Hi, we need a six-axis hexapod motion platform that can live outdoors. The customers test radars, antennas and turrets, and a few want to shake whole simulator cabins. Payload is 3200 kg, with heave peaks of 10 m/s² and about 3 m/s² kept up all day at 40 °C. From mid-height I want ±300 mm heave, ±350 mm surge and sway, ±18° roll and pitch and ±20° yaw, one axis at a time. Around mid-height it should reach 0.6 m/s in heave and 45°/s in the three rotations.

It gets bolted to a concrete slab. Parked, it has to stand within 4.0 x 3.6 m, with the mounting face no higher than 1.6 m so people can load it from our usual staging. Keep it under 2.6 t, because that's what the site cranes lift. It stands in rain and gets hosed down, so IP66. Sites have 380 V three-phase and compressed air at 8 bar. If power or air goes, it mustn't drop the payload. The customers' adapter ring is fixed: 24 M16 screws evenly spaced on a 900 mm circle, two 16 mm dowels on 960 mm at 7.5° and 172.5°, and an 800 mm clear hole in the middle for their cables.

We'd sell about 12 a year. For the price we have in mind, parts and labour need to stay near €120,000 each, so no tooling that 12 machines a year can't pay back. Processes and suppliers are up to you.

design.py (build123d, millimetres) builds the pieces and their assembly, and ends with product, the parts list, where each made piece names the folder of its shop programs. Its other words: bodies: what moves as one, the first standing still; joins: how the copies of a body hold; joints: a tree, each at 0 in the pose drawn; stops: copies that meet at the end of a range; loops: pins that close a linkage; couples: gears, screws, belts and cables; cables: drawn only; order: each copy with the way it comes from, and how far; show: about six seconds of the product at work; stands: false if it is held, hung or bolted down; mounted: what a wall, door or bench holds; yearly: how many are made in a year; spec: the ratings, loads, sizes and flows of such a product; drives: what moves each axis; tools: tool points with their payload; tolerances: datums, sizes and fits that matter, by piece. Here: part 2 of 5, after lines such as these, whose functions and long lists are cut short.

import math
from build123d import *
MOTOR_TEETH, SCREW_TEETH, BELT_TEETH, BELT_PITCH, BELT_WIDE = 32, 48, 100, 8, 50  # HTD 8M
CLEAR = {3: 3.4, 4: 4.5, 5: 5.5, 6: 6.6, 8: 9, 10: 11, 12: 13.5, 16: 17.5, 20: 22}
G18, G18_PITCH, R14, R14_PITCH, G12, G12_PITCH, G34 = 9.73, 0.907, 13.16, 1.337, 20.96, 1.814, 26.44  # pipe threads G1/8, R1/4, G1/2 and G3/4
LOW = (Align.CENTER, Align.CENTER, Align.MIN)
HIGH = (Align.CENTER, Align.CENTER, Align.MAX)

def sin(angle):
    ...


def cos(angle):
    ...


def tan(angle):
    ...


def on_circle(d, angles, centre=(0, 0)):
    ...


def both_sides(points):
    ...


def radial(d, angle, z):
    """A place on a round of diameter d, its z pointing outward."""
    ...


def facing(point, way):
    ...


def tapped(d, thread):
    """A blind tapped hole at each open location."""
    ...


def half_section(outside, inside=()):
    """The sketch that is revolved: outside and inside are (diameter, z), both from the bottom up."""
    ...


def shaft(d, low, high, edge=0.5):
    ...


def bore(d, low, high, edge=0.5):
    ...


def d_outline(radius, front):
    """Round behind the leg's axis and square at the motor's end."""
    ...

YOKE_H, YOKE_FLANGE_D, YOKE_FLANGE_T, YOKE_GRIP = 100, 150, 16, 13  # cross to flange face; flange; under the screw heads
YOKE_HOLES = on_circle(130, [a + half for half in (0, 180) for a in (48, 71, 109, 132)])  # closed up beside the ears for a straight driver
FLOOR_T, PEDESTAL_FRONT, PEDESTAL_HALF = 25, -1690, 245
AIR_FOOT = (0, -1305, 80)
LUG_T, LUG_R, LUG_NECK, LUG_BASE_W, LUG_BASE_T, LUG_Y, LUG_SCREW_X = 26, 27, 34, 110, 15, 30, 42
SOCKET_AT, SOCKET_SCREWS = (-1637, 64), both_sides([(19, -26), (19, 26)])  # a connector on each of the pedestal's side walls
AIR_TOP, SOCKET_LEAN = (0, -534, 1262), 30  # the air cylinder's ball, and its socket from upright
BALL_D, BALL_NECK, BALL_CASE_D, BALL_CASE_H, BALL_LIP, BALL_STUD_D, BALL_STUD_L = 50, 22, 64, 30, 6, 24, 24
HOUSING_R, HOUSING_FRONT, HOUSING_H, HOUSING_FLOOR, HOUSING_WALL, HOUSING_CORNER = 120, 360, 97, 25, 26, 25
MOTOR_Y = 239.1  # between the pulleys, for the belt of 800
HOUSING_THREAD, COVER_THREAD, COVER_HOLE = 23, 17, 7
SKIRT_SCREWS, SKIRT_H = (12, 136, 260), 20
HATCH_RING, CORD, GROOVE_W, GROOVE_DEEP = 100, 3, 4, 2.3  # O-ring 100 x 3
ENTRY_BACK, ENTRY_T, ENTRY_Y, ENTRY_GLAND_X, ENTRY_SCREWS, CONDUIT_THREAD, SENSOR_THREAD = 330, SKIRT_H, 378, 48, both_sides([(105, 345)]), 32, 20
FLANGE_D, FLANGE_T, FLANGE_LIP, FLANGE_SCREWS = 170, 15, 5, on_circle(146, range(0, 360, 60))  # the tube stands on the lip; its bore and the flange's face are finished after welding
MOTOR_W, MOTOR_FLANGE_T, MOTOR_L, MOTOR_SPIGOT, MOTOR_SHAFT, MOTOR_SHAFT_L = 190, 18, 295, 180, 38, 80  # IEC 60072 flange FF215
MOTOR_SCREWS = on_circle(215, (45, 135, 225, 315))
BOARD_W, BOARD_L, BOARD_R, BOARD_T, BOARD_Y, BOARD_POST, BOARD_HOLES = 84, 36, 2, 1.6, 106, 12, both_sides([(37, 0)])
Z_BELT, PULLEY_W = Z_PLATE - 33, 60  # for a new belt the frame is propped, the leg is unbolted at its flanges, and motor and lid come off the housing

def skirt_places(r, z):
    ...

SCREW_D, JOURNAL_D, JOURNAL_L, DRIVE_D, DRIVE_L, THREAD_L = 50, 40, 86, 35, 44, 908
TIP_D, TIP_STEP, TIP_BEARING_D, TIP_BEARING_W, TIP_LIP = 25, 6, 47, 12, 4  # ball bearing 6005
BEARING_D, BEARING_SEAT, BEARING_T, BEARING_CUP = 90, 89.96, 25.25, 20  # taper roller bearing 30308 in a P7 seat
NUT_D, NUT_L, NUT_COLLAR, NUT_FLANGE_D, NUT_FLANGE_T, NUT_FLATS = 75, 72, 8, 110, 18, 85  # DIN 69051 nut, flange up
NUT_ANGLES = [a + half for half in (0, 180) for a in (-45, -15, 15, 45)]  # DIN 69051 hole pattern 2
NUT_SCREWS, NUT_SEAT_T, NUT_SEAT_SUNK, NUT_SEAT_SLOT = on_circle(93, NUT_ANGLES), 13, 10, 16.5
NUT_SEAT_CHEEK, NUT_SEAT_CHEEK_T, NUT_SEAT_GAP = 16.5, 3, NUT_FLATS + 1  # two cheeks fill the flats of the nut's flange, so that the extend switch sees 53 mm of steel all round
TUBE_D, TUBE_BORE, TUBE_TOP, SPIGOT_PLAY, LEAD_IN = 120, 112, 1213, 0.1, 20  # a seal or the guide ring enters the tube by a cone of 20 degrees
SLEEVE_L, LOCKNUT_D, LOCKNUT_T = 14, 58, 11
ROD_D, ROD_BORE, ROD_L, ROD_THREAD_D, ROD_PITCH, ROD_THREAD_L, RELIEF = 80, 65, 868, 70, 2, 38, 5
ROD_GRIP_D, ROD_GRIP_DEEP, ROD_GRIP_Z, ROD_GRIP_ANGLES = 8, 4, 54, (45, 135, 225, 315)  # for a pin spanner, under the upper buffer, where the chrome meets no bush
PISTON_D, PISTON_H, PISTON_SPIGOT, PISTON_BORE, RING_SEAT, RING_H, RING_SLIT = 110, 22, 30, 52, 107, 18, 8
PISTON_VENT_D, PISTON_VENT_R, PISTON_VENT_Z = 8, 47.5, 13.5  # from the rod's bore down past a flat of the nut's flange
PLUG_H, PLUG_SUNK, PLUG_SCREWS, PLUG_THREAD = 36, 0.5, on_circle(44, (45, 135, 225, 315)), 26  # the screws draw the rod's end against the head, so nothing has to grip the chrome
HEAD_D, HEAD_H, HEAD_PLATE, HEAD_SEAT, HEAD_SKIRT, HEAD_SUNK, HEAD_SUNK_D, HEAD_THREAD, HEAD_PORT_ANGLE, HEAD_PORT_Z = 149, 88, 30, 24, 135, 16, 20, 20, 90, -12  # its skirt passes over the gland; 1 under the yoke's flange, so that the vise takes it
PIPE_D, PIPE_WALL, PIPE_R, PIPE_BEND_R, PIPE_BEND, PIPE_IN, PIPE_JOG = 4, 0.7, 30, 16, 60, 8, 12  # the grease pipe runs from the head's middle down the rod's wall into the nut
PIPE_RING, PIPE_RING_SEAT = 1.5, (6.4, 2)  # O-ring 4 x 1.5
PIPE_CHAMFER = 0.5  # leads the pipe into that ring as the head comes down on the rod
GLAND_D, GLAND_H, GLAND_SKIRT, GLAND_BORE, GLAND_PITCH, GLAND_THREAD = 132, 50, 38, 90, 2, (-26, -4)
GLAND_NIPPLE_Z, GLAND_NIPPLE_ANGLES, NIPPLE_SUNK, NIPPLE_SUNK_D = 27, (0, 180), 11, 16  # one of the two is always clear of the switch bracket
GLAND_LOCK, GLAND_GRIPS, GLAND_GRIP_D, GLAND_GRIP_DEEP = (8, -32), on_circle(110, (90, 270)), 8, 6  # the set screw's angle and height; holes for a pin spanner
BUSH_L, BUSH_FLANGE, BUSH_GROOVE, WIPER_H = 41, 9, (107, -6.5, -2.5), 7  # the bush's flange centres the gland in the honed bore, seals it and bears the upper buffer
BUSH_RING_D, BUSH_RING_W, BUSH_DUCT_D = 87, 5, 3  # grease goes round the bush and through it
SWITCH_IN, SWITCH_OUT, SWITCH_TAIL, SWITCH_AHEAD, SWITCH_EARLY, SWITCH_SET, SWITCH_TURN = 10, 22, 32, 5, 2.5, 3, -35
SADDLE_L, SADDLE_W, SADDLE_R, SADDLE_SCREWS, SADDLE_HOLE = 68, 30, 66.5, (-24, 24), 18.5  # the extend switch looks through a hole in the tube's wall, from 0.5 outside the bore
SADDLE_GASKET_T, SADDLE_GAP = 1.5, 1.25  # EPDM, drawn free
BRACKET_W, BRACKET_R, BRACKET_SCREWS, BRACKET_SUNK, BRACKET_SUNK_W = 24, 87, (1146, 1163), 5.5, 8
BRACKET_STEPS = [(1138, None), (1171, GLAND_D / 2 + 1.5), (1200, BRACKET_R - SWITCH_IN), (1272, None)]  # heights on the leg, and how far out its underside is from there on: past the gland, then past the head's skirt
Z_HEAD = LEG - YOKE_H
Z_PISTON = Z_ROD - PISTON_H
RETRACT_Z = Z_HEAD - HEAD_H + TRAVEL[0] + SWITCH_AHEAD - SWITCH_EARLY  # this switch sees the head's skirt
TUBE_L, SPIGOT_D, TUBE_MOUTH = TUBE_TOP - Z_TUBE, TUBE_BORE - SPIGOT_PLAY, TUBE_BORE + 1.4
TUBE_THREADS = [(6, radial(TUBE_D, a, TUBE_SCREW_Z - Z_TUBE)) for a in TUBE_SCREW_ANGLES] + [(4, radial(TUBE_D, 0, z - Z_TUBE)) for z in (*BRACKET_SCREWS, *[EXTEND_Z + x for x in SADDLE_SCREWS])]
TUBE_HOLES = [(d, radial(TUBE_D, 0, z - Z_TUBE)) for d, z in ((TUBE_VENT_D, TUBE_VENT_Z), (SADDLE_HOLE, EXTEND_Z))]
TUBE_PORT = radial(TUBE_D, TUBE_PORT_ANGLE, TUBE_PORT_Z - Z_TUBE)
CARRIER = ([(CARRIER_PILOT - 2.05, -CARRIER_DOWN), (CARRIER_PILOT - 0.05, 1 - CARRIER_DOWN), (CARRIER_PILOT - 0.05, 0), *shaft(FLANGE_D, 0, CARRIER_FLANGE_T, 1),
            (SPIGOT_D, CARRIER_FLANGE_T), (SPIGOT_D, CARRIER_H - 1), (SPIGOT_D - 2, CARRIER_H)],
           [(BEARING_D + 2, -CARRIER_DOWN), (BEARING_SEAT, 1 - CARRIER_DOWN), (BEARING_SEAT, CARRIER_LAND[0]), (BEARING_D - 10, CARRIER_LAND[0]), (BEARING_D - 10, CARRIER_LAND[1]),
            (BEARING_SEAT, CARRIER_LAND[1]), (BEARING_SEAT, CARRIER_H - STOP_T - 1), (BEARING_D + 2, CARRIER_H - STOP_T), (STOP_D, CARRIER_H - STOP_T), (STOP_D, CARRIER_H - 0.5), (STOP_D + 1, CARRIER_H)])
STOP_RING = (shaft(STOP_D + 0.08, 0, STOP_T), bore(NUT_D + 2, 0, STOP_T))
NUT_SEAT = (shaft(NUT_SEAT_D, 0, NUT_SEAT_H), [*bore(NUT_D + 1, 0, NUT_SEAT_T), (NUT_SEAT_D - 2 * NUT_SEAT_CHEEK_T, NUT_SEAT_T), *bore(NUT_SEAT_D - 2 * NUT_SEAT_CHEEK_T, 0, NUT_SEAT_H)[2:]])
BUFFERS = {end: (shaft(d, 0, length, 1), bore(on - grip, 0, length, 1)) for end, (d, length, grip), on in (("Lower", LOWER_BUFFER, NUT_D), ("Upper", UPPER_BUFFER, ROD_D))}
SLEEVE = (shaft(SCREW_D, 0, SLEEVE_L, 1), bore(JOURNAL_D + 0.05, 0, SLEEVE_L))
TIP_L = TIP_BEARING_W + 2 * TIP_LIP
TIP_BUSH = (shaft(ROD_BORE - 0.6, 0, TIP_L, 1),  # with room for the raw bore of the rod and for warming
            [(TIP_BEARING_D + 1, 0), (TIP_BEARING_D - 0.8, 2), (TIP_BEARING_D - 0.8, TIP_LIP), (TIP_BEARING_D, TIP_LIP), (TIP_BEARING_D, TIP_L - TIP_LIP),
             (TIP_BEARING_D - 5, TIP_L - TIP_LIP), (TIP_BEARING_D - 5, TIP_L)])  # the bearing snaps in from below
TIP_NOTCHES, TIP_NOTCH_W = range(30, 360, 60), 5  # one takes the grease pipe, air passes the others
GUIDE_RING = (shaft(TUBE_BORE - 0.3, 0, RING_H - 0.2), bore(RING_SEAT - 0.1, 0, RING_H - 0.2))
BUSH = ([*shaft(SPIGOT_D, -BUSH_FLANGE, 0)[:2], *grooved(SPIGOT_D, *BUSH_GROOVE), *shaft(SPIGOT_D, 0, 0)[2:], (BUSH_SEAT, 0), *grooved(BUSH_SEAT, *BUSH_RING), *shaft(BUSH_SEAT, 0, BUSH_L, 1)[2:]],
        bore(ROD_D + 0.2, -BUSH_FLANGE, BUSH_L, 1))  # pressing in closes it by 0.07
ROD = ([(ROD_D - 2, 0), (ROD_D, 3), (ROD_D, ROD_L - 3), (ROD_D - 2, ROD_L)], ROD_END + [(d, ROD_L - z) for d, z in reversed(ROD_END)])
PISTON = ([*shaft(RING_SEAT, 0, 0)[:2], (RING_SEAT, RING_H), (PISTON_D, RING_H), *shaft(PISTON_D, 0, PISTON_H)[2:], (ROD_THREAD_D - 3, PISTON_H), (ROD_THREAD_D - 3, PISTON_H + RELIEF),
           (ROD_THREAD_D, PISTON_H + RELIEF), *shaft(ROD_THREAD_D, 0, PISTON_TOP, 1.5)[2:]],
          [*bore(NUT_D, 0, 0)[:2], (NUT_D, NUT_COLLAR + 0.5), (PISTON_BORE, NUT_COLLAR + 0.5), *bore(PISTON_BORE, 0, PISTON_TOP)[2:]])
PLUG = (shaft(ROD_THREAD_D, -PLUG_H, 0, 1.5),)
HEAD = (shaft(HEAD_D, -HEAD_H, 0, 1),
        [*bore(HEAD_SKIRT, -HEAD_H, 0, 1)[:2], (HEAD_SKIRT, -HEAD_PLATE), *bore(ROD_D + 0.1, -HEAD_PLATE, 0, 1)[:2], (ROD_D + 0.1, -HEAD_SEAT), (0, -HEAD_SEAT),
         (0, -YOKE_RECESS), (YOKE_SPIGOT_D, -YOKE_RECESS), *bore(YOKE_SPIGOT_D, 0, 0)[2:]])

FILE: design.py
GLAND = ([*shaft(GLAND_D, -GLAND_SKIRT, 0, 1)[:2], *shaft(GLAND_D, 0, GLAND_H, 2)[2:]],
         [*bore(TUBE_D + 0.4, -GLAND_SKIRT, 0)[:2], (TUBE_D + 0.4, GLAND_THREAD[0]), (TUBE_D, GLAND_THREAD[0]), (TUBE_D, GLAND_THREAD[1]), (TUBE_D + 0.5, GLAND_THREAD[1]), (TUBE_D + 0.5, 0),
          *bore(GLAND_BORE, 0, GLAND_H, 1)])
TUBE_CONE = (TUBE_MOUTH - TUBE_BORE) / 2 / tan(LEAD_IN)
TUBE = ([(TUBE_D, 0), *shaft(TUBE_D, 0, TUBE_L, 1.3)[2:]], [(TUBE_MOUTH, 0), (TUBE_BORE, TUBE_CONE), (TUBE_BORE, TUBE_L - TUBE_CONE), (TUBE_MOUTH, TUBE_L)])
TUBE_FLANGE = (shaft(FLANGE_D, 0, FLANGE_T, 1), [*bore(TUBE_MOUTH, 0, 0, 1)[:2], (TUBE_MOUTH, FLANGE_LIP), (TUBE_D + 0.2, FLANGE_LIP), *bore(TUBE_D + 0.2, 0, FLANGE_T)[2:]])


def revolved(profile):
    with BuildPart() as piece:
        revolve(half_section(*profile), Axis.Z)
    return piece.part


def make_bearing_carrier():
    with BuildPart() as carrier:
        revolve(half_section(*CARRIER), Axis.Z)
        with Locations(*FLANGE_SCREWS):
            Hole(CLEAR[10] / 2)
    return carrier.part


def make_stop_ring():
    return revolved(STOP_RING)


def make_seal_sleeve():
    return revolved(SLEEVE)


def make_rod_bush():
    with BuildPart() as bush:
        revolve(half_section(*BUSH), Axis.Z)
        with Locations(radial(0, 90, GLAND_NIPPLE_Z)):
            Cylinder(BUSH_DUCT_D / 2, GLAND_BORE, mode=Mode.SUBTRACT)
    return bush.part


def make_buffer_seat():
    """Gives the lower buffer a flat face, level with the heads of the nut's screws."""
    with BuildPart() as seat_ring:
        revolve(half_section(*NUT_SEAT), Axis.Z)
        with Locations((0, 0, NUT_SEAT_T)):
            Box(NUT_FLANGE_D, NUT_SEAT_GAP, NUT_SEAT_CHEEK, align=LOW, mode=Mode.SUBTRACT)
        with Locations(*NUT_SCREWS):
            Hole(CLEAR[10] / 2)
        with Locations(*[Rot(0, 0, a) for a in NUT_ANGLES]):
            Box(NUT_FLANGE_D, NUT_SEAT_SLOT, NUT_SEAT_SUNK, align=(Align.MIN, Align.CENTER, Align.MIN), mode=Mode.SUBTRACT)
    return seat_ring.part


def make_rod():
    with BuildPart() as rod:
        revolve(half_section(*ROD), Axis.Z)
        with Locations(*[radial(ROD_D, a, ROD_GRIP_Z) for a in ROD_GRIP_ANGLES]):
            Hole(ROD_GRIP_D / 2, ROD_GRIP_DEEP)
    return rod.part


def make_rod_plug():
    with BuildPart() as plug_piece:
        revolve(half_section(*PLUG), Axis.Z)
        with Locations(facing((0, 0, -PLUG_H), (0, 0, -1))):
            CounterSinkHole(PIPE_D / 2 + 0.5, PIPE_D + 1, None, 90)  # it finds the grease pipe
        with Locations(*PLUG_SCREWS):
            tapped(12, PLUG_THREAD)
    return plug_piece.part


PIPE_L = Z_HEAD - HEAD_SEAT + PIPE_IN - (Z_PISTON + NUT_COLLAR - PIPE_IN)
PIPE_TOP = PIPE_IN + PLUG_SUNK + PLUG_H + PIPE_JOG  # from its upper end down to the corner of its jog
PIPE_PATH = [(0, PIPE_R, 0), (0, PIPE_R, PIPE_L - PIPE_TOP - PIPE_R / tan(PIPE_BEND)), (0, 0, PIPE_L - PIPE_TOP), (0, 0, PIPE_L)]


def make_grease_pipe():
    with BuildPart() as pipe:
        with BuildLine() as path:
            FilletPolyline(*PIPE_PATH, radius=PIPE_BEND_R)
        with BuildSketch():
            with Locations(PIPE_PATH[0]):
                Circle(PIPE_D / 2)
                Circle(PIPE_D / 2 - PIPE_WALL, mode=Mode.SUBTRACT)
        sweep(path=path.wire())
        chamfer([end.outer_wire().edge() for end in pipe.faces().filter_by(Plane.XY)], PIPE_CHAMFER)
    return pipe.part


def make_tip_bush():
    """Steadies the screw's tip. It slides in the rod without turning, and the tip turns in its bearing."""
    with BuildPart() as bush:
        revolve(half_section(*TIP_BUSH), Axis.Z)
        with BuildSketch():
            with PolarLocations(PIPE_R + TIP_NOTCH_W / 2, len(TIP_NOTCHES), TIP_NOTCHES[0]):
                SlotCenterToCenter(TIP_NOTCH_W, TIP_NOTCH_W)
        extrude(amount=TIP_L, mode=Mode.SUBTRACT)
    return bush.part


def make_tip_bearing_inner():
    return ring(32, TIP_D, TIP_BEARING_W)


def make_tip_bearing_outer():
    """The outer ring with its balls and seals, as one body."""
    return revolved((shaft(TIP_BEARING_D, 0, TIP_BEARING_W, 0.3), [(32.4, 0), (32.4, TIP_BEARING_W)]))


def make_guide_ring():
    with BuildPart() as ring:
        revolve(half_section(*GUIDE_RING), Axis.Z)
        Box(RING_SLIT, TUBE_BORE, RING_H, align=(Align.CENTER, Align.MIN, Align.MIN), mode=Mode.SUBTRACT)  # the ring has room to warm
    return ring.part


def make_piston():
    with BuildPart() as piston:
        revolve(half_section(*PISTON), Axis.Z)
        with Locations(*NUT_SCREWS):
            Hole(10 / 2)
        with Locations((0, PIPE_R)):
            Hole((PIPE_D + 0.1) / 2)
        with Locations(radial(RING_SEAT, 270, PISTON_VENT_Z)):
            Hole(PISTON_VENT_D / 2, RING_SEAT / 2)
        with Locations((0, -PISTON_VENT_R, 0)):
            Cylinder(PISTON_VENT_D / 2 - 1, PISTON_VENT_Z, align=LOW, mode=Mode.SUBTRACT)
    return piston.part


def make_rod_head():
    with BuildPart() as head:
        revolve(half_section(*HEAD), Axis.Z)
        with Locations(*YOKE_HOLES):
            tapped(12, HEAD_THREAD)
        with Locations(*PLUG_SCREWS):
            CounterBoreHole(CLEAR[12] / 2, HEAD_SUNK_D / 2, HEAD_SUNK, HEAD_PLATE)
        with Locations(radial(HEAD_D, HEAD_PORT_ANGLE, HEAD_PORT_Z)):  # from the lubricator to the grease pipe
            Cylinder(G18 / 2, 10, align=HIGH, mode=Mode.SUBTRACT)
            Cylinder(8.8 / 2, 13, align=HIGH, mode=Mode.SUBTRACT)
            Cylinder(6 / 2, HEAD_D / 2 + 3, align=HIGH, mode=Mode.SUBTRACT)
        with Locations((0, 0, -HEAD_SEAT)):
            Cylinder((PIPE_D + 0.2) / 2, HEAD_SEAT + HEAD_PORT_Z, align=LOW, mode=Mode.SUBTRACT)
            Cylinder(PIPE_RING_SEAT[0] / 2, PIPE_RING_SEAT[1], align=LOW, mode=Mode.SUBTRACT)
    return head.part


def make_gland():
    with BuildPart() as gland:
        revolve(half_section(*GLAND), Axis.Z)
        with Locations(*[radial(GLAND_D, a, GLAND_NIPPLE_Z) for a in GLAND_NIPPLE_ANGLES]):  # sunk, as the head's skirt passes over them
            CounterBoreHole(6 / 2, NIPPLE_SUNK_D / 2, NIPPLE_SUNK, GLAND_D / 4)
        with Locations(radial(GLAND_D, *GLAND_LOCK)):
            Hole(5 / 2, 10)
        with Locations(*[(x, y, GLAND_H) for x, y in GLAND_GRIPS]):
            Hole(GLAND_GRIP_D / 2, GLAND_GRIP_DEEP)
    return gland.part


def make_leg_tube():
    with BuildPart() as tube:
        revolve(half_section(*TUBE), Axis.Z)
        for d, place in [*TUBE_THREADS, *TUBE_HOLES, (R14, TUBE_PORT)]:
            with Locations(place):
                Hole(d / 2, 10)
    return tube.part


def make_tube_flange():
    with BuildPart() as flange:
        revolve(half_section(*TUBE_FLANGE), Axis.Z)
        with Locations(*FLANGE_SCREWS):
            Hole(CLEAR[10] / 2)
    return flange.part


def ring(outside, inside, height):
    with BuildPart() as piece:
        Cylinder(outside / 2, height, align=LOW)
        Hole(inside / 2)
    return piece.part


def make_lower_buffer():
    return revolved(BUFFERS["Lower"])


def make_upper_buffer():
    return revolved(BUFFERS["Upper"])


def make_switch_bracket():
    """x is the height on the leg, z runs outward from the leg's axis."""
    (foot, _), *steps, (top, _) = BRACKET_STEPS
    with BuildPart() as bracket:
        with Locations((foot, 0, BRACKET_R)):
            Box(top - foot, BRACKET_W, BRACKET_R / 2, align=(Align.MIN, Align.CENTER, Align.MAX))
        Cylinder(TUBE_D / 2, 2 * top, rotation=(0, 90, 0), mode=Mode.SUBTRACT)
        for start, under in steps:
            with Locations((start, 0, under)):
                Box(top - start, BRACKET_W, under, align=(Align.MIN, Align.CENTER, Align.MAX), mode=Mode.SUBTRACT)
        with BuildSketch(Plane.XY.offset(BRACKET_R)):
            with Locations((sum(BRACKET_SCREWS) / 2, 0)):
                SlotCenterToCenter(BRACKET_SCREWS[1] - BRACKET_SCREWS[0] + 2 * SWITCH_SET, BRACKET_SUNK_W)
        extrude(amount=-BRACKET_SUNK, mode=Mode.SUBTRACT)
        extrude(setting_slots(BRACKET_SCREWS), BRACKET_R, mode=Mode.SUBTRACT)
        with Locations((RETRACT_Z, 0)):
            Hole(12 / 2)
    return bracket.part


def setting_slots(screws):
    with BuildSketch() as slots:
        with Locations(*[(x, 0) for x in screws]):
            SlotCenterToCenter(2 * SWITCH_SET, CLEAR[4])
    return slots.sketch


def make_switch_saddle():
    """x runs up the leg from the extend switch, z outward from the leg's axis."""
    with BuildPart() as saddle:
        with Locations((0, 0, SADDLE_R)):
            Box(SADDLE_L, SADDLE_W, SADDLE_R / 2, align=HIGH)
        Cylinder(TUBE_D / 2 + SADDLE_GAP, SADDLE_L, rotation=(0, 90, 0), mode=Mode.SUBTRACT)
        extrude(setting_slots(SADDLE_SCREWS), SADDLE_R, mode=Mode.SUBTRACT)
        Hole(12 / 2)
    return saddle.part


SADDLE_ARC = 2 * math.degrees(math.asin(SADDLE_W / 2 / (TUBE_D / 2 + SADDLE_GASKET_T)))


def make_saddle_gasket():
    with BuildPart() as gasket:
        with BuildSketch(Plane.XZ.rotated((SADDLE_ARC / 2, 0, 0))):
            with Locations((0, TUBE_D / 2)):
                Rectangle(SADDLE_L, SADDLE_GASKET_T, align=(Align.CENTER, Align.MIN))
        revolve(axis=Axis((0, 0, 0), (-1, 0, 0)), revolution_arc=SADDLE_ARC)
        Hole(SADDLE_HOLE / 2)
        with Locations(*[(x, 0) for x in SADDLE_SCREWS]):
            Hole(CLEAR[4] / 2)
    return gasket.part


def make_proximity_switch():
    """M12 x 1, with its lock nut on z = 0 and its angled plug leading to -x."""
    with BuildPart() as switch:
        with Locations((0, 0, -SWITCH_IN)):
            Cylinder(6, SWITCH_OUT + SWITCH_IN, align=LOW)
        with BuildSketch():
            RegularPolygon(8.5, 6, major_radius=False)
        extrude(amount=4)
        with Locations((0, 0, SWITCH_OUT - 14)):
            Cylinder(7.5, 22, align=LOW)
        with Locations(facing((0, 0, SWITCH_OUT), (-1, 0, 0))):
            Cone(7, 5, SWITCH_TAIL, align=LOW)
    return switch.part


def make_ball_screw():
    with BuildPart() as screw:
        end, tip = -JOURNAL_L - DRIVE_L, THREAD_L + TIP_STEP
        groove = tip + TIP_BEARING_W
        revolve(half_section([(DRIVE_D - 2, end), (DRIVE_D, end + 1), (DRIVE_D, -JOURNAL_L), (JOURNAL_D - 2, -JOURNAL_L), (JOURNAL_D, 1 - JOURNAL_L), (JOURNAL_D, 0),
                              *shaft(SCREW_D, 0, THREAD_L), (TIP_D + 5, THREAD_L), (TIP_D + 5, tip), (TIP_D, tip), (TIP_D, groove), (23.9, groove), (23.9, groove + 1.3), (TIP_D, groove + 1.3),
                              (TIP_D, groove + 4), (TIP_D - 2, groove + 5)]), Axis.Z)
    return screw.part


def make_ball_nut():
    with BuildPart() as nut:
        Cylinder(NUT_FLANGE_D / 2, NUT_FLANGE_T, align=HIGH)
        Box(NUT_FLANGE_D, NUT_FLATS, NUT_FLANGE_T, align=HIGH, mode=Mode.INTERSECT)
        with Locations(*NUT_SCREWS):
            Hole(CLEAR[10] / 2)
        revolve(half_section(shaft(NUT_D - 0.04, -NUT_FLANGE_T - NUT_L, NUT_COLLAR, 1)), Axis.Z)
        Hole(SCREW_D / 2 + 0.2)
        with Locations((0, PIPE_R, NUT_COLLAR)):  # the grease port, and its duct to the balls
            Cylinder((PIPE_D + 0.1) / 2, PIPE_IN, align=HIGH, mode=Mode.SUBTRACT)
            Cylinder(PIPE_D / 2 - PIPE_WALL, PIPE_IN + 8, align=HIGH, mode=Mode.SUBTRACT)
        with Locations(radial(2 * PIPE_R, 90, NUT_COLLAR - PIPE_IN - 6)):
            Cylinder(1, PIPE_R, align=HIGH, mode=Mode.SUBTRACT)
    return nut.part


def make_bearing_cup():
    return revolved((shaft(BEARING_D, 0, BEARING_CUP, 1), [(71.1, 0), (80.4, BEARING_CUP)]))


def make_bearing_cone():
    """The inner ring with its rollers and cage, as one body."""
    return revolved(([(54, 2.25), (56, 4), (72.86, 4), (80.32, BEARING_CUP), (78, 22), (64, 22), (64, BEARING_T)], [(JOURNAL_D, 2.25), (JOURNAL_D, BEARING_T - 1), (JOURNAL_D + 2, BEARING_T)]))


def make_shaft_seal():
    return revolved((shaft(BEARING_D, 0, 10), [(SCREW_D + 4, 0), (SCREW_D, 2), (SCREW_D, 6), (SCREW_D + 6, 6), (SCREW_D + 6, 3), (BEARING_D - 5, 3), (BEARING_D - 5, 10)]))


def make_rod_wiper():
    return revolved(([(GLAND_BORE, 0), (GLAND_BORE, WIPER_H), (ROD_D + 4, WIPER_H), (ROD_D + 2, WIPER_H + 2)], [(ROD_D + 3, 0), (ROD_D, WIPER_H - 2), (ROD_D, WIPER_H + 2)]))


def o_ring(inside, cord=CORD):
    with BuildPart() as seal:
        Torus((inside + cord) / 2, cord / 2)
    return seal.part


def make_lock_nut():
    with BuildPart() as nut:
        revolve(half_section(shaft(LOCKNUT_D, 0, LOCKNUT_T, 1), bore(JOURNAL_D, 0, LOCKNUT_T)), Axis.Z)
        with PolarLocations(LOCKNUT_D / 2, 4):
            Box(5, 6, 3 * LOCKNUT_T, mode=Mode.SUBTRACT)
    return nut.part


def make_shaft_circlip():
    with BuildPart() as clip:
        with BuildSketch():
            with Locations((0, 0.6)):
                Circle(14.35)
            with Locations((0, -12.5)):
                Rectangle(12.2, 7)
            Circle(23.9 / 2, mode=Mode.SUBTRACT)
            Rectangle(4.2, 20, align=(Align.CENTER, Align.MAX), mode=Mode.SUBTRACT)
        extrude(amount=1.2)
    return clip.part


CLAMP_D, CLAMP_L, CLAMP_GRIP = 60, 34, 0.06  # keyless clamping set, drawn as its screws spread it
TAPER_D, TAPER_L, TAPER_ANGLE, TAPER_SLIT = 57.15, 38.1, 4, 2  # taper bush 1615, drawn as its screws pull it in
KEY_Z, KEY_SUNK, KEY_WAY = -52, 5, 3.3  # DIN 6885 keyways in the motor's shaft and the taper bush
PARALLEL_KEY_B = 10  # width
PARALLEL_KEY_H = 8  # height
PARALLEL_KEY_L = 50  # length over the round ends
PARALLEL_KEY_CHAMFER = 0.5  # chamfer of the long edges


def make_parallel_key_key():
    with BuildPart() as key:
        with BuildSketch():
            SlotOverall(PARALLEL_KEY_L, PARALLEL_KEY_B)
        extrude(amount=PARALLEL_KEY_H)
        chamfer(key.faces().sort_by(Axis.Z)[0].edges() + key.faces().sort_by(Axis.Z)[-1].edges(), PARALLEL_KEY_CHAMFER)
    return key.part


def pitch_r(teeth):
    return teeth * BELT_PITCH / (2 * math.pi)


def pulley(teeth, hole, flanged=False):
    tip = pitch_r(teeth) - 0.69
    with BuildPart() as wheel:
        with BuildSketch():
            Circle(tip)
            with PolarLocations(tip - 0.8, teeth):
                Circle(2.7, mode=Mode.SUBTRACT)
        extrude(amount=PULLEY_W / 2 - 3, both=True)
        if flanged:
            with Locations((0, 0, PULLEY_W / 2 - 1.5), (0, 0, 1.5 - PULLEY_W / 2)):
                Cylinder(tip + 4, 3)
        Hole(hole / 2)
    return wheel.part


def make_screw_pulley():
    return pulley(SCREW_TEETH, CLAMP_D)


TAPER = [(TAPER_D, -TAPER_L / 2), (TAPER_D - 2 * TAPER_L * tan(TAPER_ANGLE), TAPER_L / 2)]


def make_motor_pulley():
    with BuildPart() as wheel:
        add(pulley(MOTOR_TEETH, TAPER[1][0], flanged=True))
        revolve(half_section([(TAPER_D + 1, -PULLEY_W / 2), (TAPER_D + 1, TAPER[0][1]), *TAPER]), Axis.Z, mode=Mode.SUBTRACT)
    return wheel.part


def make_taper_bush():
    """Its two screws lie sunk between bush and pulley and aren't drawn."""
    with BuildPart() as bush:
        revolve(half_section([(d + CLAMP_GRIP, z) for d, z in TAPER], bore(MOTOR_SHAFT - CLAMP_GRIP, -TAPER_L / 2, TAPER_L / 2)), Axis.Z)
        Box(MOTOR_SHAFT / 2 + KEY_WAY, PARALLEL_KEY_B + 0.02, TAPER_L, align=(Align.MIN, Align.CENTER, Align.CENTER), mode=Mode.SUBTRACT)
        Box(TAPER_D, TAPER_SLIT, TAPER_L, align=(Align.MAX, Align.CENTER, Align.CENTER), mode=Mode.SUBTRACT)
    return bush.part


def make_clamping_set():
    with BuildPart() as clamp:
        revolve(half_section(shaft(CLAMP_D + CLAMP_GRIP, -CLAMP_L, 0), bore(DRIVE_D - CLAMP_GRIP, -CLAMP_L, 0)), Axis.Z)
        with Locations((0, 0, -CLAMP_L)):
            with PolarLocations((CLAMP_D + DRIVE_D) / 4, 8):
                Cylinder(4.5, 6, align=HIGH)
    return clamp.part


def make_belt():
    """Its teeth lie in the pulleys' grooves and aren't drawn."""
    with BuildPart() as belt:
        with BuildSketch():
            for off, mode in ((2, Mode.ADD), (-0.66, Mode.SUBTRACT)):
                big, small = pitch_r(SCREW_TEETH) + off, pitch_r(MOTOR_TEETH) + off
                lean = math.degrees(math.asin((big - small) / MOTOR_Y))
                a, b = (big * cos(lean), big * sin(lean)), (small * cos(lean), MOTOR_Y + small * sin(lean))
                with BuildLine():
                    Line(a, b)
                    ThreePointArc(b, (0, MOTOR_Y + small), (-b[0], b[1]))
                    Line((-b[0], b[1]), (-a[0], a[1]))
                    ThreePointArc((-a[0], a[1]), (0, -big), a)
                make_face(mode=mode)
        extrude(amount=BELT_WIDE / 2, both=True)
    return belt.part


# ---------------------------------------------------------------- leg: the servo motor as sold, flange on z = 0
STATOR, BRAKE, ENCODER = (168, 102, 36, 186), (130, 42, 212, 248), (58, 12, 256, 286)  # outside, inside, from, to
MOTOR_SOCKETS = {"power": (-28, 190, 40), "encoder": (28, 262, 26)}  # x, z, diameter
PLUG_Y, PLUG_L = ENTRY_Y - MOTOR_Y - 4, 55


def make_motor_housing():
    with BuildPart() as motor:
        with BuildSketch():
            RectangleRounded(MOTOR_W, MOTOR_W, 14)
        extrude(amount=MOTOR_FLANGE_T)
        with Locations(*MOTOR_SCREWS):
            Hole(CLEAR[12] / 2)
        with BuildSketch(Plane.XY.offset(MOTOR_FLANGE_T)):
            RegularPolygon(MOTOR_SPIGOT / 2, 8, major_radius=False, rotation=22.5)
        extrude(amount=MOTOR_L - MOTOR_FLANGE_T)
        chamfer(motor.edges().group_by(Axis.Z)[-1], 5)
        Cylinder(MOTOR_SPIGOT / 2 - 0.03, 4, align=HIGH)
        for x, z, d in MOTOR_SOCKETS.values():
            with Locations(facing((x, MOTOR_SPIGOT / 2, z), (0, 1, 0))):
                Cylinder(d / 2, PLUG_Y - MOTOR_SPIGOT / 2, align=LOW)
            with Locations((x, PLUG_Y, z + d / 2 + 2)):
                Cylinder(d / 2 + 1, d + 12, align=HIGH)
                Cylinder(d / 2 - 3, d + 24, align=HIGH)
        revolve(half_section([(40.1, -4), (40.1, 24), (STATOR[0], 24), (STATOR[0], 198), (40.1, 198), (40.1, BRAKE[2]), (150, BRAKE[2]), (150, BRAKE[3] + 2), (ENCODER[0], BRAKE[3] + 2),
                              (ENCODER[0], MOTOR_L - 4)]), Axis.Z, mode=Mode.SUBTRACT)
    return motor.part


def motor_ring(outside, inside, low, high):
    return revolved((shaft(outside, low, high, 1), bore(inside, low, high)))


def make_motor_stator():
    return motor_ring(*STATOR)


def make_motor_brake():
    return motor_ring(*BRAKE)


def make_motor_encoder():
    return motor_ring(*ENCODER)


def make_motor_rotor():
    with BuildPart() as rotor:
        revolve(half_section([(MOTOR_SHAFT - 2, -MOTOR_SHAFT_L), (MOTOR_SHAFT, 1 - MOTOR_SHAFT_L), (MOTOR_SHAFT, 0), (40, 0), (40, 24.1), (50, 24.1), (50, STATOR[2] + 10),
                              (STATOR[1] - 2, STATOR[2] + 10), (STATOR[1] - 2, STATOR[3] - 10), (50, STATOR[3] - 10), (50, 197.9), (40, 197.9), (40, BRAKE[3]),
                              (ENCODER[1] - 0.2, BRAKE[3]), (ENCODER[1] - 0.2, ENCODER[3] - 4)]), Axis.Z)
        with BuildSketch(Plane(radial(MOTOR_SHAFT, 0, KEY_Z))):
            SlotOverall(PARALLEL_KEY_L + 0.1, PARALLEL_KEY_B)
        extrude(amount=-KEY_SUNK, mode=Mode.SUBTRACT)
    return rotor.part


def plug(d):
    return revolved(([(d - 12, -PLUG_L), (d - 4, 12 - PLUG_L), (d - 4, -18), (d + 2, -18), (d + 2, 0)], [(0, -PLUG_L), (0, -12), (d - 6, -12), (d - 6, 0)]))


def make_power_plug():
    return plug(MOTOR_SOCKETS["power"][2])


def make_encoder_plug():
    return plug(MOTOR_SOCKETS["encoder"][2])


def make_switch_board():
    with BuildPart() as board:
        with BuildSketch():
            RectangleRounded(BOARD_W, BOARD_L, BOARD_R)
        extrude(amount=BOARD_T)
        with Locations(*BOARD_HOLES):
            Hole(3.2 / 2)
    return board.part


def make_board_post():
    with BuildPart() as post:
        with BuildSketch():
            RegularPolygon(5.5 / 2, 6, major_radius=False)
        extrude(amount=BOARD_POST)
        Cylinder(1.5, 6, align=HIGH)
        with Locations((0, 0, BOARD_POST)):
            Hole(1.5, 7)
    return post.part


RING_TERMINAL_BARE_HOLE = 6.4  # hole in the palm
RING_TERMINAL_BARE_B = 10  # palm width
RING_TERMINAL_BARE_T = 1.7  # palm thickness
RING_TERMINAL_BARE_L = 23  # length overall
RING_TERMINAL_BARE_TUBE = 5.5  # tube diameter
RING_TERMINAL_BARE_INNER = 3.8  # tube bore
RING_TERMINAL_BARE_BARREL = 8  # tube length for the crimp


def make_ring_terminal_bare_lug():
    end = RING_TERMINAL_BARE_L - RING_TERMINAL_BARE_B / 2
    with BuildPart() as lug:
        with BuildSketch():
            Circle(RING_TERMINAL_BARE_B / 2)
            with Locations((RING_TERMINAL_BARE_B / 4, 0)):
                Rectangle(RING_TERMINAL_BARE_B / 2 + 0.2, RING_TERMINAL_BARE_B)
            Circle(RING_TERMINAL_BARE_HOLE / 2, mode=Mode.SUBTRACT)
        extrude(amount=RING_TERMINAL_BARE_T)
        with BuildSketch(Plane.YZ.offset(RING_TERMINAL_BARE_B / 2)):  # the flat palm opens into the tube
            with Locations((0, RING_TERMINAL_BARE_T / 2)):
                RectangleRounded(RING_TERMINAL_BARE_B, RING_TERMINAL_BARE_T, 0.2 * RING_TERMINAL_BARE_T)
        with BuildSketch(Plane.YZ.offset(end - RING_TERMINAL_BARE_BARREL)):
            with Locations((0, RING_TERMINAL_BARE_TUBE / 2)):
                RectangleRounded(RING_TERMINAL_BARE_TUBE, RING_TERMINAL_BARE_TUBE, RING_TERMINAL_BARE_TUBE / 2 - 0.02)  # as good as round
        loft()
        with BuildSketch(Plane.YZ.offset(end - RING_TERMINAL_BARE_BARREL)):
            with Locations((0, RING_TERMINAL_BARE_TUBE / 2)):
                Circle(RING_TERMINAL_BARE_TUBE / 2)
        extrude(amount=RING_TERMINAL_BARE_BARREL)
        with BuildSketch(Plane.YZ.offset(end)):
            with Locations((0, RING_TERMINAL_BARE_TUBE / 2)):
                Circle(RING_TERMINAL_BARE_INNER / 2)
        extrude(amount=-RING_TERMINAL_BARE_BARREL, mode=Mode.SUBTRACT)
        with Locations((end - RING_TERMINAL_BARE_BARREL + 1.3, 0, RING_TERMINAL_BARE_TUBE)):
            Cylinder(0.8, RING_TERMINAL_BARE_TUBE, mode=Mode.SUBTRACT)  # to see that the wire is home
    return lug.part


SPRING_WASHER_OD = 9.9  # outer diameter, greatest
SPRING_WASHER_S = 1.6  # thickness, pressed flat
SPRING_WASHER_B = 1.6  # width of the section


def make_spring_washer_washer():
    with BuildPart() as washer:
        Cylinder(SPRING_WASHER_OD / 2, SPRING_WASHER_S, align=(Align.CENTER, Align.CENTER, Align.MIN))
        Cylinder(SPRING_WASHER_OD / 2 - SPRING_WASHER_B, 3 * SPRING_WASHER_S, mode=Mode.SUBTRACT)
        with Locations(Location((SPRING_WASHER_OD / 2, 0, SPRING_WASHER_S / 2), (30, 0, 0))):  # the slanting split
            Box(SPRING_WASHER_OD / 2, 0.12 * SPRING_WASHER_B + 0.1, 4 * SPRING_WASHER_S, mode=Mode.SUBTRACT)
    return washer.part


# ---------------------------------------------------------------- leg: weather box
SHEET, BEND_R = 2.5, 2.5
CASE_R, CASE_FRONT, CASE_LOW, CASE_TOP, CASE_LIP, CASE_SILL = 124, 402.5, 100, 531, 92, 20  # outer half width, front, heights on the leg, half the front opening, the bars above and below it
PANEL_SCREWS = both_sides([(110, z) for z in (150, 213, 282, 358, 422, 486)])
CLIP_SCREWS = [radial(2 * CASE_R, a, 345) for a in (-50, -39)] + [facing((CASE_R, SKIRT_SCREWS[0], z), (1, 0, 0)) for z in (228, 280)]  # for cable clips inside, which aren't drawn
RIVET_HOLE, RIVET_HEAD, PANEL_GAP, CLINCH_HOLE = 9, 13, 1.5, 5.4  # closed nuts, so that no screw lets water in; the panel bears on their heads
GASKET_T, GASKET_SILL, LINING_T, LINING_GAP, LINING_GRIP = 2.2, 8, 6, 4, 1.5  # closed-cell EPDM, drawn free and squeezed by a third
LID_R, LID_FRONT, LID_RIM, LID_SPLIT, LID_RELIEF, LID_HOLE = 129, 412, 38, 0.25, 1.5, TUBE_D + 3
CASE_PLAY = CASE_R - SHEET - HOUSING_R  # 1.5 all round the housing and the entry plate, which the skirt gasket closes
ENTRY_FRONT = CASE_FRONT - SHEET - CASE_PLAY
COLLAR_D, COLLAR_SCREWS = 172, on_circle(150, (20, 65, 115, 160))
LATCH_Y = (95, 362)
Z_LID = CASE_TOP + LINING_GAP
Z_LATCH = Z_LID + SHEET - LID_RIM


def make_motor_case():
    with BuildPart() as case:
        with BuildSketch(Plane.XY.offset(CASE_LOW)):
            for inset, mode in ((0, Mode.ADD), (SHEET, Mode.SUBTRACT)):
                with BuildSketch(mode=mode) as outline:
                    add(d_outline(CASE_R - inset, CASE_FRONT - inset))
                    fillet(outline.vertices().group_by(Axis.Y)[-1], BEND_R + SHEET - inset)
        extrude(amount=CASE_TOP - CASE_LOW)
        with Locations((0, CASE_FRONT, CASE_LOW + CASE_SILL)):
            Box(2 * CASE_LIP, 4 * SHEET, CASE_TOP - CASE_LOW - 2 * CASE_SILL, align=LOW, mode=Mode.SUBTRACT)
        with Locations(*skirt_places(CASE_R, YOKE_H + SKIRT_H / 2)):
            Hole(COVER_HOLE / 2, SHEET)
        with Locations(*[facing((x, CASE_FRONT, z), (0, 1, 0)) for x, z in PANEL_SCREWS], *CLIP_SCREWS):
            Hole(RIVET_HOLE / 2, SHEET + 1)
    return case.part


def make_front_panel():
    with BuildPart() as panel:
        with BuildSketch():
            with Locations((0, CASE_LOW)):
                RectangleRounded(2 * CASE_R, CASE_TOP - CASE_LOW, 2, align=(Align.CENTER, Align.MIN))
        extrude(amount=SHEET)
        with Locations(*PANEL_SCREWS):
            Hole(COVER_HOLE / 2)
    return panel.part


def make_panel_gasket():
    """Narrow above and below, where no screw backs the panel."""
    with BuildPart() as gasket:
        with BuildSketch():
            with Locations((0, CASE_LOW)):
                Rectangle(2 * (CASE_R - SHEET - BEND_R), CASE_TOP - CASE_LOW, align=(Align.CENTER, Align.MIN))
            with Locations((0, CASE_LOW + GASKET_SILL)):
                Rectangle(2 * CASE_LIP, CASE_TOP - CASE_LOW - 2 * GASKET_SILL, align=(Align.CENTER, Align.MIN), mode=Mode.SUBTRACT)
            with Locations(*PANEL_SCREWS):
                Circle(RIVET_HEAD / 2, mode=Mode.SUBTRACT)
        extrude(amount=GASKET_T)
    return gasket.part

def make_skirt_gasket():
    """A strip glued round the foot of the housing and the entry plate."""
    with BuildPart() as gasket:
        with BuildSketch():
            for grown, mode in ((GASKET_T, Mode.ADD), (0, Mode.SUBTRACT)):
                with BuildSketch(mode=mode) as outline:
                    add(d_outline(HOUSING_R + grown, ENTRY_FRONT + grown))
                    fillet(outline.vertices().group_by(Axis.Y)[-1], BEND_R + grown)
        extrude(amount=SKIRT_H)
        with Locations(*skirt_places(HOUSING_R + GASKET_T, SKIRT_H / 2)):
            Hole(CLEAR[6] / 2, GASKET_T)
    return gasket.part


def make_lid_lining():
    """Seals on the case's edge, round the tube and against the nose's lining."""
    with BuildPart() as lining:
        with BuildSketch():
            with Locations((0, -LINING_GRIP / 2)):
                Rectangle(2 * (CASE_R + 1), LID_FRONT - SHEET - 1, align=(Align.CENTER, Align.MIN))
            Circle(TUBE_D / 2 - LINING_GRIP, mode=Mode.SUBTRACT)
            with Locations(*COLLAR_SCREWS):
                Circle(CLINCH_HOLE - 1, mode=Mode.SUBTRACT)
        extrude(amount=LINING_T)
    return lining.part


def make_nose_lining():
    with BuildPart() as lining:
        add(make_lid_lining())
        Cylinder(CASE_R + 1, LINING_T, align=LOW, mode=Mode.INTERSECT)
    return lining.part


def make_rivet_nut():
    """Drawn before its neck is folded behind the sheet."""
    return revolved(([(0, -22), (RIVET_HOLE - 2, -22), (RIVET_HOLE, -21), (RIVET_HOLE, 0), (RIVET_HEAD, 0), (RIVET_HEAD, PANEL_GAP)],
                     [(0, -19.5), (6, -19.5), (6, -7.5), (7.2, -7.5), (7.2, PANEL_GAP)]))


def make_clinch_nut():
    return revolved(([(CLINCH_HOLE, -1.4), (CLINCH_HOLE, 0), (8, 0), (8, 1), (5.2, 1), (5.2, 9.8)], [(4, -1.4), (4, 6.5), (0, 6.5), (0, 9.8)]))


def lid_rim(reach):
    """The section of the lid's top, from its middle to a rim that is bent down at that reach."""
    with BuildSketch() as section:
        with Locations((reach, SHEET)):
            Rectangle(reach, LID_RIM, align=Align.MAX)
        fillet(section.vertices().group_by(Axis.X)[-1].sort_by(Axis.Y)[-1], BEND_R + SHEET)
        with BuildSketch(mode=Mode.SUBTRACT) as room:
            with Locations((reach - SHEET, 0)):
                Rectangle(reach, LID_RIM, align=Align.MAX)
            fillet(room.vertices().group_by(Axis.X)[-1].sort_by(Axis.Y)[-1], BEND_R)
    return section.sketch


def make_case_lid():
    flat_x, flat_y = LID_R - SHEET - BEND_R, LID_FRONT - SHEET - BEND_R
    with BuildPart() as lid:
        with BuildSketch(Plane.XZ):
            add(lid_rim(LID_R))
            mirror(about=Plane.YZ)
        extrude(amount=LID_RELIEF - flat_y)
        with BuildSketch(Plane.YZ):
            add(lid_rim(LID_FRONT))
        extrude(amount=flat_x - LID_RELIEF, both=True)
        split(bisect_by=Plane.XZ.offset(-LID_SPLIT), keep=Keep.BOTTOM)
        Hole(LID_HOLE / 2)
        with Locations(*COLLAR_SCREWS):
            Hole(CLINCH_HOLE / 2)
    return lid.part


def make_nose_lid():
    with BuildPart() as lid:
        Cylinder(LID_R, SHEET, align=LOW)
        Hole(LID_HOLE / 2)
        split(bisect_by=Plane.XZ.offset(-LID_SPLIT), keep=Keep.BOTTOM)
        with Locations(*COLLAR_SCREWS):
            Hole(CLINCH_HOLE / 2)
    return lid.part


def make_nose_rim():
    with BuildPart() as rim:
        with BuildSketch(Plane.XZ):
            with Locations((LID_R, 0)):
                Rectangle(SHEET, LID_RIM - SHEET, align=Align.MAX)
        revolve(axis=Axis.Z, revolution_arc=180)
    return rim.part


def make_tube_collar():
    with BuildPart() as collar:
        Cylinder(COLLAR_D / 2, SHEET, align=LOW)
        Hole(TUBE_D / 2 + 0.3)
        split(bisect_by=Plane.YZ.offset(LID_SPLIT), keep=Keep.TOP)
        with Locations(*[(x, way * y) for x, y in COLLAR_SCREWS if x > 0 for way in (1, -1)]):
            Hole(CLEAR[4] / 2)
    return collar.part


def make_entry_plate():
    with BuildPart() as plate:
        with BuildSketch() as outline:
            with Locations((0, ENTRY_BACK + 0.2)):
                Rectangle(2 * HOUSING_R, ENTRY_FRONT - ENTRY_BACK - 0.2, align=(Align.CENTER, Align.MIN))
            fillet(outline.vertices().group_by(Axis.Y)[-1], BEND_R)
        extrude(amount=ENTRY_T)
        for d, places in ((CONDUIT_THREAD, [(0, ENTRY_Y)]), (SENSOR_THREAD, both_sides([(ENTRY_GLAND_X, ENTRY_Y)])), (CLEAR[6], ENTRY_SCREWS)):
            with Locations(*places):
                Hole(d / 2)
    return plate.part


BAIL_X, BAIL_Z, BAIL_WIRE = 14, 13, 4


def make_latch():
    """Drawn shut: x runs up the case from the lid's rim, z outward from its wall."""
    with BuildPart() as latch:
        with Locations((-72, 0, 0)):
            Box(74, 20, 2, align=LOW)
        with BuildSketch(Plane.XZ):
            Polygon((-52, 2), (-36, 2), (-32, 12), (-38, 21), (-100, 21), (-118, 26), (-119, 23), (-100, 17), (-58, 9), align=None)
        extrude(amount=10, both=True)
        with BuildLine() as bail:
            FilletPolyline((-52, -15, BAIL_Z), (BAIL_X, -15, BAIL_Z), (BAIL_X, 15, BAIL_Z), (-52, 15, BAIL_Z), radius=5, close=True)
        with BuildSketch(Plane(bail.wire() @ 0, z_dir=bail.wire() % 0)):
            Circle(BAIL_WIRE / 2)
        sweep(path=bail.wire())
    return latch.part


def make_catch():
    back, hook = LID_R - CASE_R, BAIL_X - BAIL_WIRE / 2
    with BuildPart() as catch:
        with BuildSketch(Plane.XZ):
            Polygon((hook - 3, back), (hook + 20, back), (hook + 20, back + 2), (hook, back + 2), (hook, BAIL_Z + 3), (hook + 3, BAIL_Z + 5), (hook + 1, BAIL_Z + 7), (hook - 3, BAIL_Z + 4), align=None)
        extrude(amount=9, both=True)
    return catch.part


def cable_gland(thread, across, high, hole):
    with BuildPart() as gland:
        Cylinder(thread / 2, 10, align=HIGH)
        with BuildSketch():
            RegularPolygon(across / 2, 6, major_radius=False)
        extrude(amount=6)
        Cylinder(across / 2 - 0.5, high, align=LOW)
        chamfer(gland.edges().group_by(Axis.Z)[-1], 1)
        Hole(hole / 2)
    return gland.part


CONDUIT_D, CONDUIT_GLAND_H, CONDUIT_CLAMP_Z, CONDUIT_CLAMP_H, SENSOR_GLAND_H, SOCKET_OUT, SOCKET_L, SOCKET_FLANGE_T = 34, 30, -35, 25, 24, 32, 70, 5
BREATHER_HOSE, SWITCH_CABLE, TIE_AT = 12, 5, (86, 18, 930)


def make_conduit_gland():
    return cable_gland(CONDUIT_THREAD, 40, CONDUIT_GLAND_H, 28)


def make_sensor_gland():
    return cable_gland(SENSOR_THREAD, 24, SENSOR_GLAND_H, BREATHER_HOSE)


def make_conduit_clamp():  # a band round the conduit, which holds nothing else
    return ring(CONDUIT_D + 4, CONDUIT_D, CONDUIT_CLAMP_H)


CABLE_TIE_BUNDLE = 17.2  # diameter of the bundle that it is drawn round: the breather hose and the two switch cables
CABLE_TIE_W = 3.6  # strap width
CABLE_TIE_T = 1.2  # strap thickness
CABLE_TIE_HEAD_L = 6.4  # head length, along the strap
CABLE_TIE_HEAD_W = 6.2  # width over all, across the head
CABLE_TIE_HEAD_H = 4.6  # head height, outward from the bundle


def make_cable_tie_tie():
    r = CABLE_TIE_BUNDLE / 2
    with BuildPart() as tie:
        with Locations((-r - CABLE_TIE_T / 2, 0, -r - CABLE_TIE_HEAD_H / 2)):
            Box(CABLE_TIE_HEAD_L, CABLE_TIE_HEAD_W, CABLE_TIE_HEAD_H)
            fillet(tie.edges().filter_by(Axis.Z), CABLE_TIE_HEAD_L / 5)
            fillet(tie.faces().sort_by(Axis.Z)[0].edges(), CABLE_TIE_T / 3)
            Box(CABLE_TIE_T * 2, CABLE_TIE_W + 0.6, CABLE_TIE_HEAD_H, mode=Mode.SUBTRACT)  # the slot for the tail
            Box(CABLE_TIE_T, CABLE_TIE_W, CABLE_TIE_HEAD_H)  # the tail, cut flush
        with BuildSketch(Plane.XZ):  # the strap leaves the head sideways and comes back down into it
            Circle(r + CABLE_TIE_T)
            with Locations((-(r + CABLE_TIE_T) / 2, -(r + CABLE_TIE_T) / 2)):
                Rectangle(r + CABLE_TIE_T, r + CABLE_TIE_T)
            Circle(r, mode=Mode.SUBTRACT)
            with Locations((-r / 2, -r / 2)):
                Rectangle(r, r, mode=Mode.SUBTRACT)
        extrude(amount=CABLE_TIE_W / 2, both=True)
    return tie.part


def make_base_connector():
    """A flanged coupling for power and signals, wired as it is sold: the leg's plug leads to +x, and the cabinet's goes into the keyed socket on top."""
    with BuildPart() as connector:
        with BuildSketch():
            RectangleRounded(2 * SOCKET_SCREWS[-2][0] + 12, 2 * SOCKET_SCREWS[-2][1] + 12, 6)
            with Locations(*SOCKET_SCREWS):
                Circle(CLEAR[5] / 2, mode=Mode.SUBTRACT)
        extrude(amount=SOCKET_FLANGE_T)
        Cylinder(21, SOCKET_OUT + 40, align=LOW)
        with Locations(facing((0, 0, SOCKET_OUT), (1, 0, 0))):
            Cylinder(19, SOCKET_L, align=LOW)
        with Locations(facing((30, 0, SOCKET_OUT), (1, 0, 0))):
            Cylinder(21, 22, align=LOW)
        with Locations((0, 0, SOCKET_OUT + 40)):
            Hole(18, 16)
        with Locations((0, 17.5, SOCKET_OUT + 40)):
            Box(3, 3, 16, align=HIGH)
    return connector.part


# ---------------------------------------------------------------- air springs: cylinders of 125 bore to ISO 15552. z runs up from the foot, y inward
AIR_BORE, AIR_STROKE, AIR_BARREL_D, AIR_CAP, AIR_CAP_W, AIR_TIES, AIR_TIE_D = 125, 970, 132, 50, 140, 110, 22
AIR_ROD_D, AIR_THREAD_D, AIR_THREAD_L, AIR_NOSE_D, AIR_NOSE_H, AIR_SPIGOT_H, AIR_ROD_OUT, AIR_ROD_FLATS = 32, 16, 32, 60, 46, 6, 65, (27, 13)
AIR_BODY, AIR_PARKED = 160 + AIR_STROKE, 100  # squeezed buffers take the piston up to 95 below parked and 777 above
AIR_SCREWS = both_sides([(AIR_TIES / 2, AIR_TIES / 2), (AIR_TIES / 2, -AIR_TIES / 2)])
AIR_LENGTH = (Vector(AIR_TOP) - Vector(AIR_FOOT)).length
CLEVIS_H, CLEVIS_T, CLEVIS_GAP, CLEVIS_EAR, CLEVIS_R, PIN_D = 80, 15, 57, 15, 28, 25
SWIVEL_D, SWIVEL_FLATS, SWIVEL_JOURNAL, SWIVEL_BUSH_D, PIN_BUSH_D, PIN_BUSH_L = 64, 56, 30, 34, 28, 25
Z_AIR_FRONT = CLEVIS_H + AIR_BODY
Z_AIR_SHOULDER = Z_AIR_FRONT + AIR_ROD_OUT + AIR_PARKED
SHANK_L, SHANK_THREAD, SHANK_RELIEF, SHANK_FLATS = AIR_LENGTH - Z_AIR_SHOULDER, 26, (13, 4), (19, 9)
BALL_PLAY, BALL_POCKET, BALL_RING_D, BALL_RING_PITCH, BALL_RING_H, BALL_RELIEF = 0.06, 16, 58, 1.5, 12, 3  # the air keeps the ball seated; a ring nut holds it in when that is off
BALL_NIPPLE_Z, BALL_GRIP_D, BALL_GRIP_DEEP = 20, 4, 4  # holes for a pin spanner
BALL_RING_GRIPS = [facing((x, y, -BALL_LIP), (0, 0, -1)) for x, y in on_circle(BALL_RING_D - 1, (0, 180))]
BALL_CROWN, BALL_ROOT, SEAT_CROWN = (math.sqrt(d ** 2 - flat ** 2) / 2 for d, flat in ((BALL_D, BALL_POCKET - 2), (BALL_D, BALL_NECK), (BALL_D + BALL_PLAY, BALL_POCKET)))
BALL_MOUTH = math.sqrt(BALL_D ** 2 - 4 * BALL_LIP ** 2) + 0.2
SHANK = [*shaft(AIR_THREAD_D, -SHANK_L - SHANK_THREAD, 0, 1.5)[:2], (AIR_THREAD_D, -SHANK_L - SHANK_RELIEF[1]), (SHANK_RELIEF[0], -SHANK_L - SHANK_RELIEF[1]), (SHANK_RELIEF[0], -SHANK_L),
         (BALL_NECK, -SHANK_L), (BALL_NECK, -BALL_ROOT)]
BALL_SOCKET = [*shaft(BALL_RING_D, 0, 0, 1)[:2], (BALL_RING_D, BALL_RING_H - BALL_RELIEF), (BALL_RING_D - 2.4, BALL_RING_H - BALL_RELIEF), (BALL_RING_D - 2.4, BALL_RING_H),
               *shaft(BALL_CASE_D, BALL_RING_H, BALL_CASE_H), (BALL_STUD_D - 3, BALL_CASE_H), (BALL_STUD_D - 3, BALL_CASE_H + BALL_RELIEF + 1), (BALL_STUD_D, BALL_CASE_H + BALL_RELIEF + 1),
               *shaft(BALL_STUD_D, 0, BALL_CASE_H + BALL_STUD_L, 1.5)[2:]]
BALL_RING = (shaft(BALL_CASE_D, -BALL_LIP, BALL_RING_H),
             [(BALL_MOUTH, -BALL_LIP), (BALL_D + 1, -0.5), (BALL_RING_D + 0.5, -0.5), (BALL_RING_D + 0.5, BALL_RELIEF - 0.5), (BALL_RING_D, BALL_RELIEF - 0.5), *bore(BALL_RING_D, 0, BALL_RING_H)[2:]])
AIR_LEAN = math.degrees(math.atan2(AIR_TOP[1] - AIR_FOOT[1], AIR_TOP[2] - AIR_FOOT[2]))
STAY_T, STAY_BACK, STAY_LIP, STAY_DROP, STAY_FRONT, STAY_BALL, STAY_NOTCH_R = 32, 38, 84, 40, 116, (28, 110), 7
STAY_SPLAY = math.degrees(math.atan(tan(30) / cos(AIR_LEAN)))  # each stud lies square to its parked stay and in the plane of the cylinder's cap, so the stay mostly turns about it
LINK_BALL_D, LINK_BALL_H, LINK_BALL_NECK, LINK_LIP, LINK_THREAD = 16, 16, 8, 5.3, 20  # DIN 71802 CS 16, M10: it tilts 18 degrees; the legs ask 14.5 in work and 17 with squeezed buffers
LINK_D, LINK_ROD_D, LINK_NECK, LINK_STROKE = 20, 10, 115, (-75, 470)  # squeezed buffers take a stay up to 65 below parked and 457 above; its rod turns freely in its tube
LUG_H, PIN_HALF = AIR_FOOT[2] - FLOOR_T, CLEVIS_GAP / 2 + CLEVIS_EAR + 0.1
BUSH_FLANGE_T = (SWIVEL_BUSH_D - SWIVEL_JOURNAL) / 2
SWIVEL_HALF = LUG_Y - BUSH_FLANGE_T - 0.2  # its shoulders run on the flanges of the bushes
SWIVEL = ([*shaft(SWIVEL_JOURNAL - 0.04, -LUG_Y - LUG_T, 0, 1)[:2], (SWIVEL_JOURNAL - 0.04, -SWIVEL_HALF), *shaft(SWIVEL_D, -SWIVEL_HALF, SWIVEL_HALF, 1), (SWIVEL_JOURNAL - 0.04, SWIVEL_HALF),
           *shaft(SWIVEL_JOURNAL - 0.04, 0, LUG_Y + LUG_T, 1)[2:]],)
PIN_END = [(PIN_D - 0.03, PIN_HALF), (23.9, PIN_HALF), (23.9, PIN_HALF + 1.3), (PIN_D - 0.03, PIN_HALF + 1.3), (PIN_D - 0.03, PIN_HALF + 4), (PIN_D - 2.03, PIN_HALF + 5)]
PIN = ([(d, -z) for d, z in reversed(PIN_END)] + PIN_END,)


def lug_outline():
    with BuildSketch(Plane.XZ) as outline:
        Rectangle(LUG_BASE_W, LUG_BASE_T, align=(Align.CENTER, Align.MIN))
        Rectangle(LUG_NECK, LUG_H, align=(Align.CENTER, Align.MIN))
        with Locations((0, LUG_H)):
            Circle(LUG_R)
        fillet([v for v in outline.vertices() if abs(abs(v.X) - LUG_NECK / 2) < 0.01 and v.Y > 0], 5.5)
    return outline.sketch


def make_foot_lug():
    """Stands on z = 0, its bore along y."""
    with BuildPart() as lug:
        extrude(lug_outline(), LUG_T / 2, both=True)
        with Locations(facing((0, LUG_T / 2, LUG_H), (0, 1, 0))):
            CounterSinkHole(SWIVEL_BUSH_D / 2, SWIVEL_BUSH_D / 2 + BUSH_FLANGE_T, LUG_T, 90)
        with Locations(*both_sides([(LUG_SCREW_X, 0)])):
            Hole(CLEAR[12] / 2)
    return lug.part


def make_swivel():
    with BuildPart() as swivel:
        revolve(half_section(*SWIVEL), Axis.Z)
        Box(SWIVEL_FLATS, SWIVEL_D, 3 * SWIVEL_D, mode=Mode.INTERSECT)
        with Locations(radial(0, 0, 0)):
            Hole(PIN_BUSH_D / 2)
    return swivel.part


def make_clevis_plate():
    with BuildPart() as plate:
        with BuildSketch():
            RectangleRounded(AIR_CAP_W, AIR_CAP_W, 15)
        extrude(amount=CLEVIS_T)
        Hole(AIR_NOSE_D / 2 + 0.3)  # for the cylinder's spigot
        with Locations(*AIR_SCREWS):
            Hole(CLEAR[12] / 2)
    return plate.part


def make_clevis_ear():
    with BuildPart() as ear:
        with BuildSketch():
            Circle(CLEVIS_R)
            Rectangle(2 * CLEVIS_R, CLEVIS_H - CLEVIS_T, align=(Align.CENTER, Align.MIN))
        extrude(amount=CLEVIS_EAR)
        Hole(PIN_D / 2)
    return ear.part


FLANGED_BUSH_COMPOSITE_BORE = 30  # shaft diameter
FLANGED_BUSH_COMPOSITE_OD = 34  # housing bore
FLANGED_BUSH_COMPOSITE_L = 26  # length in all, flange included
FLANGED_BUSH_COMPOSITE_FLANGE = 42  # flange diameter
FLANGED_BUSH_COMPOSITE_WALL = 2.0  # wall and flange thickness
FLANGED_BUSH_COMPOSITE_CH = 1  # length of the 20 degree lead-in outside
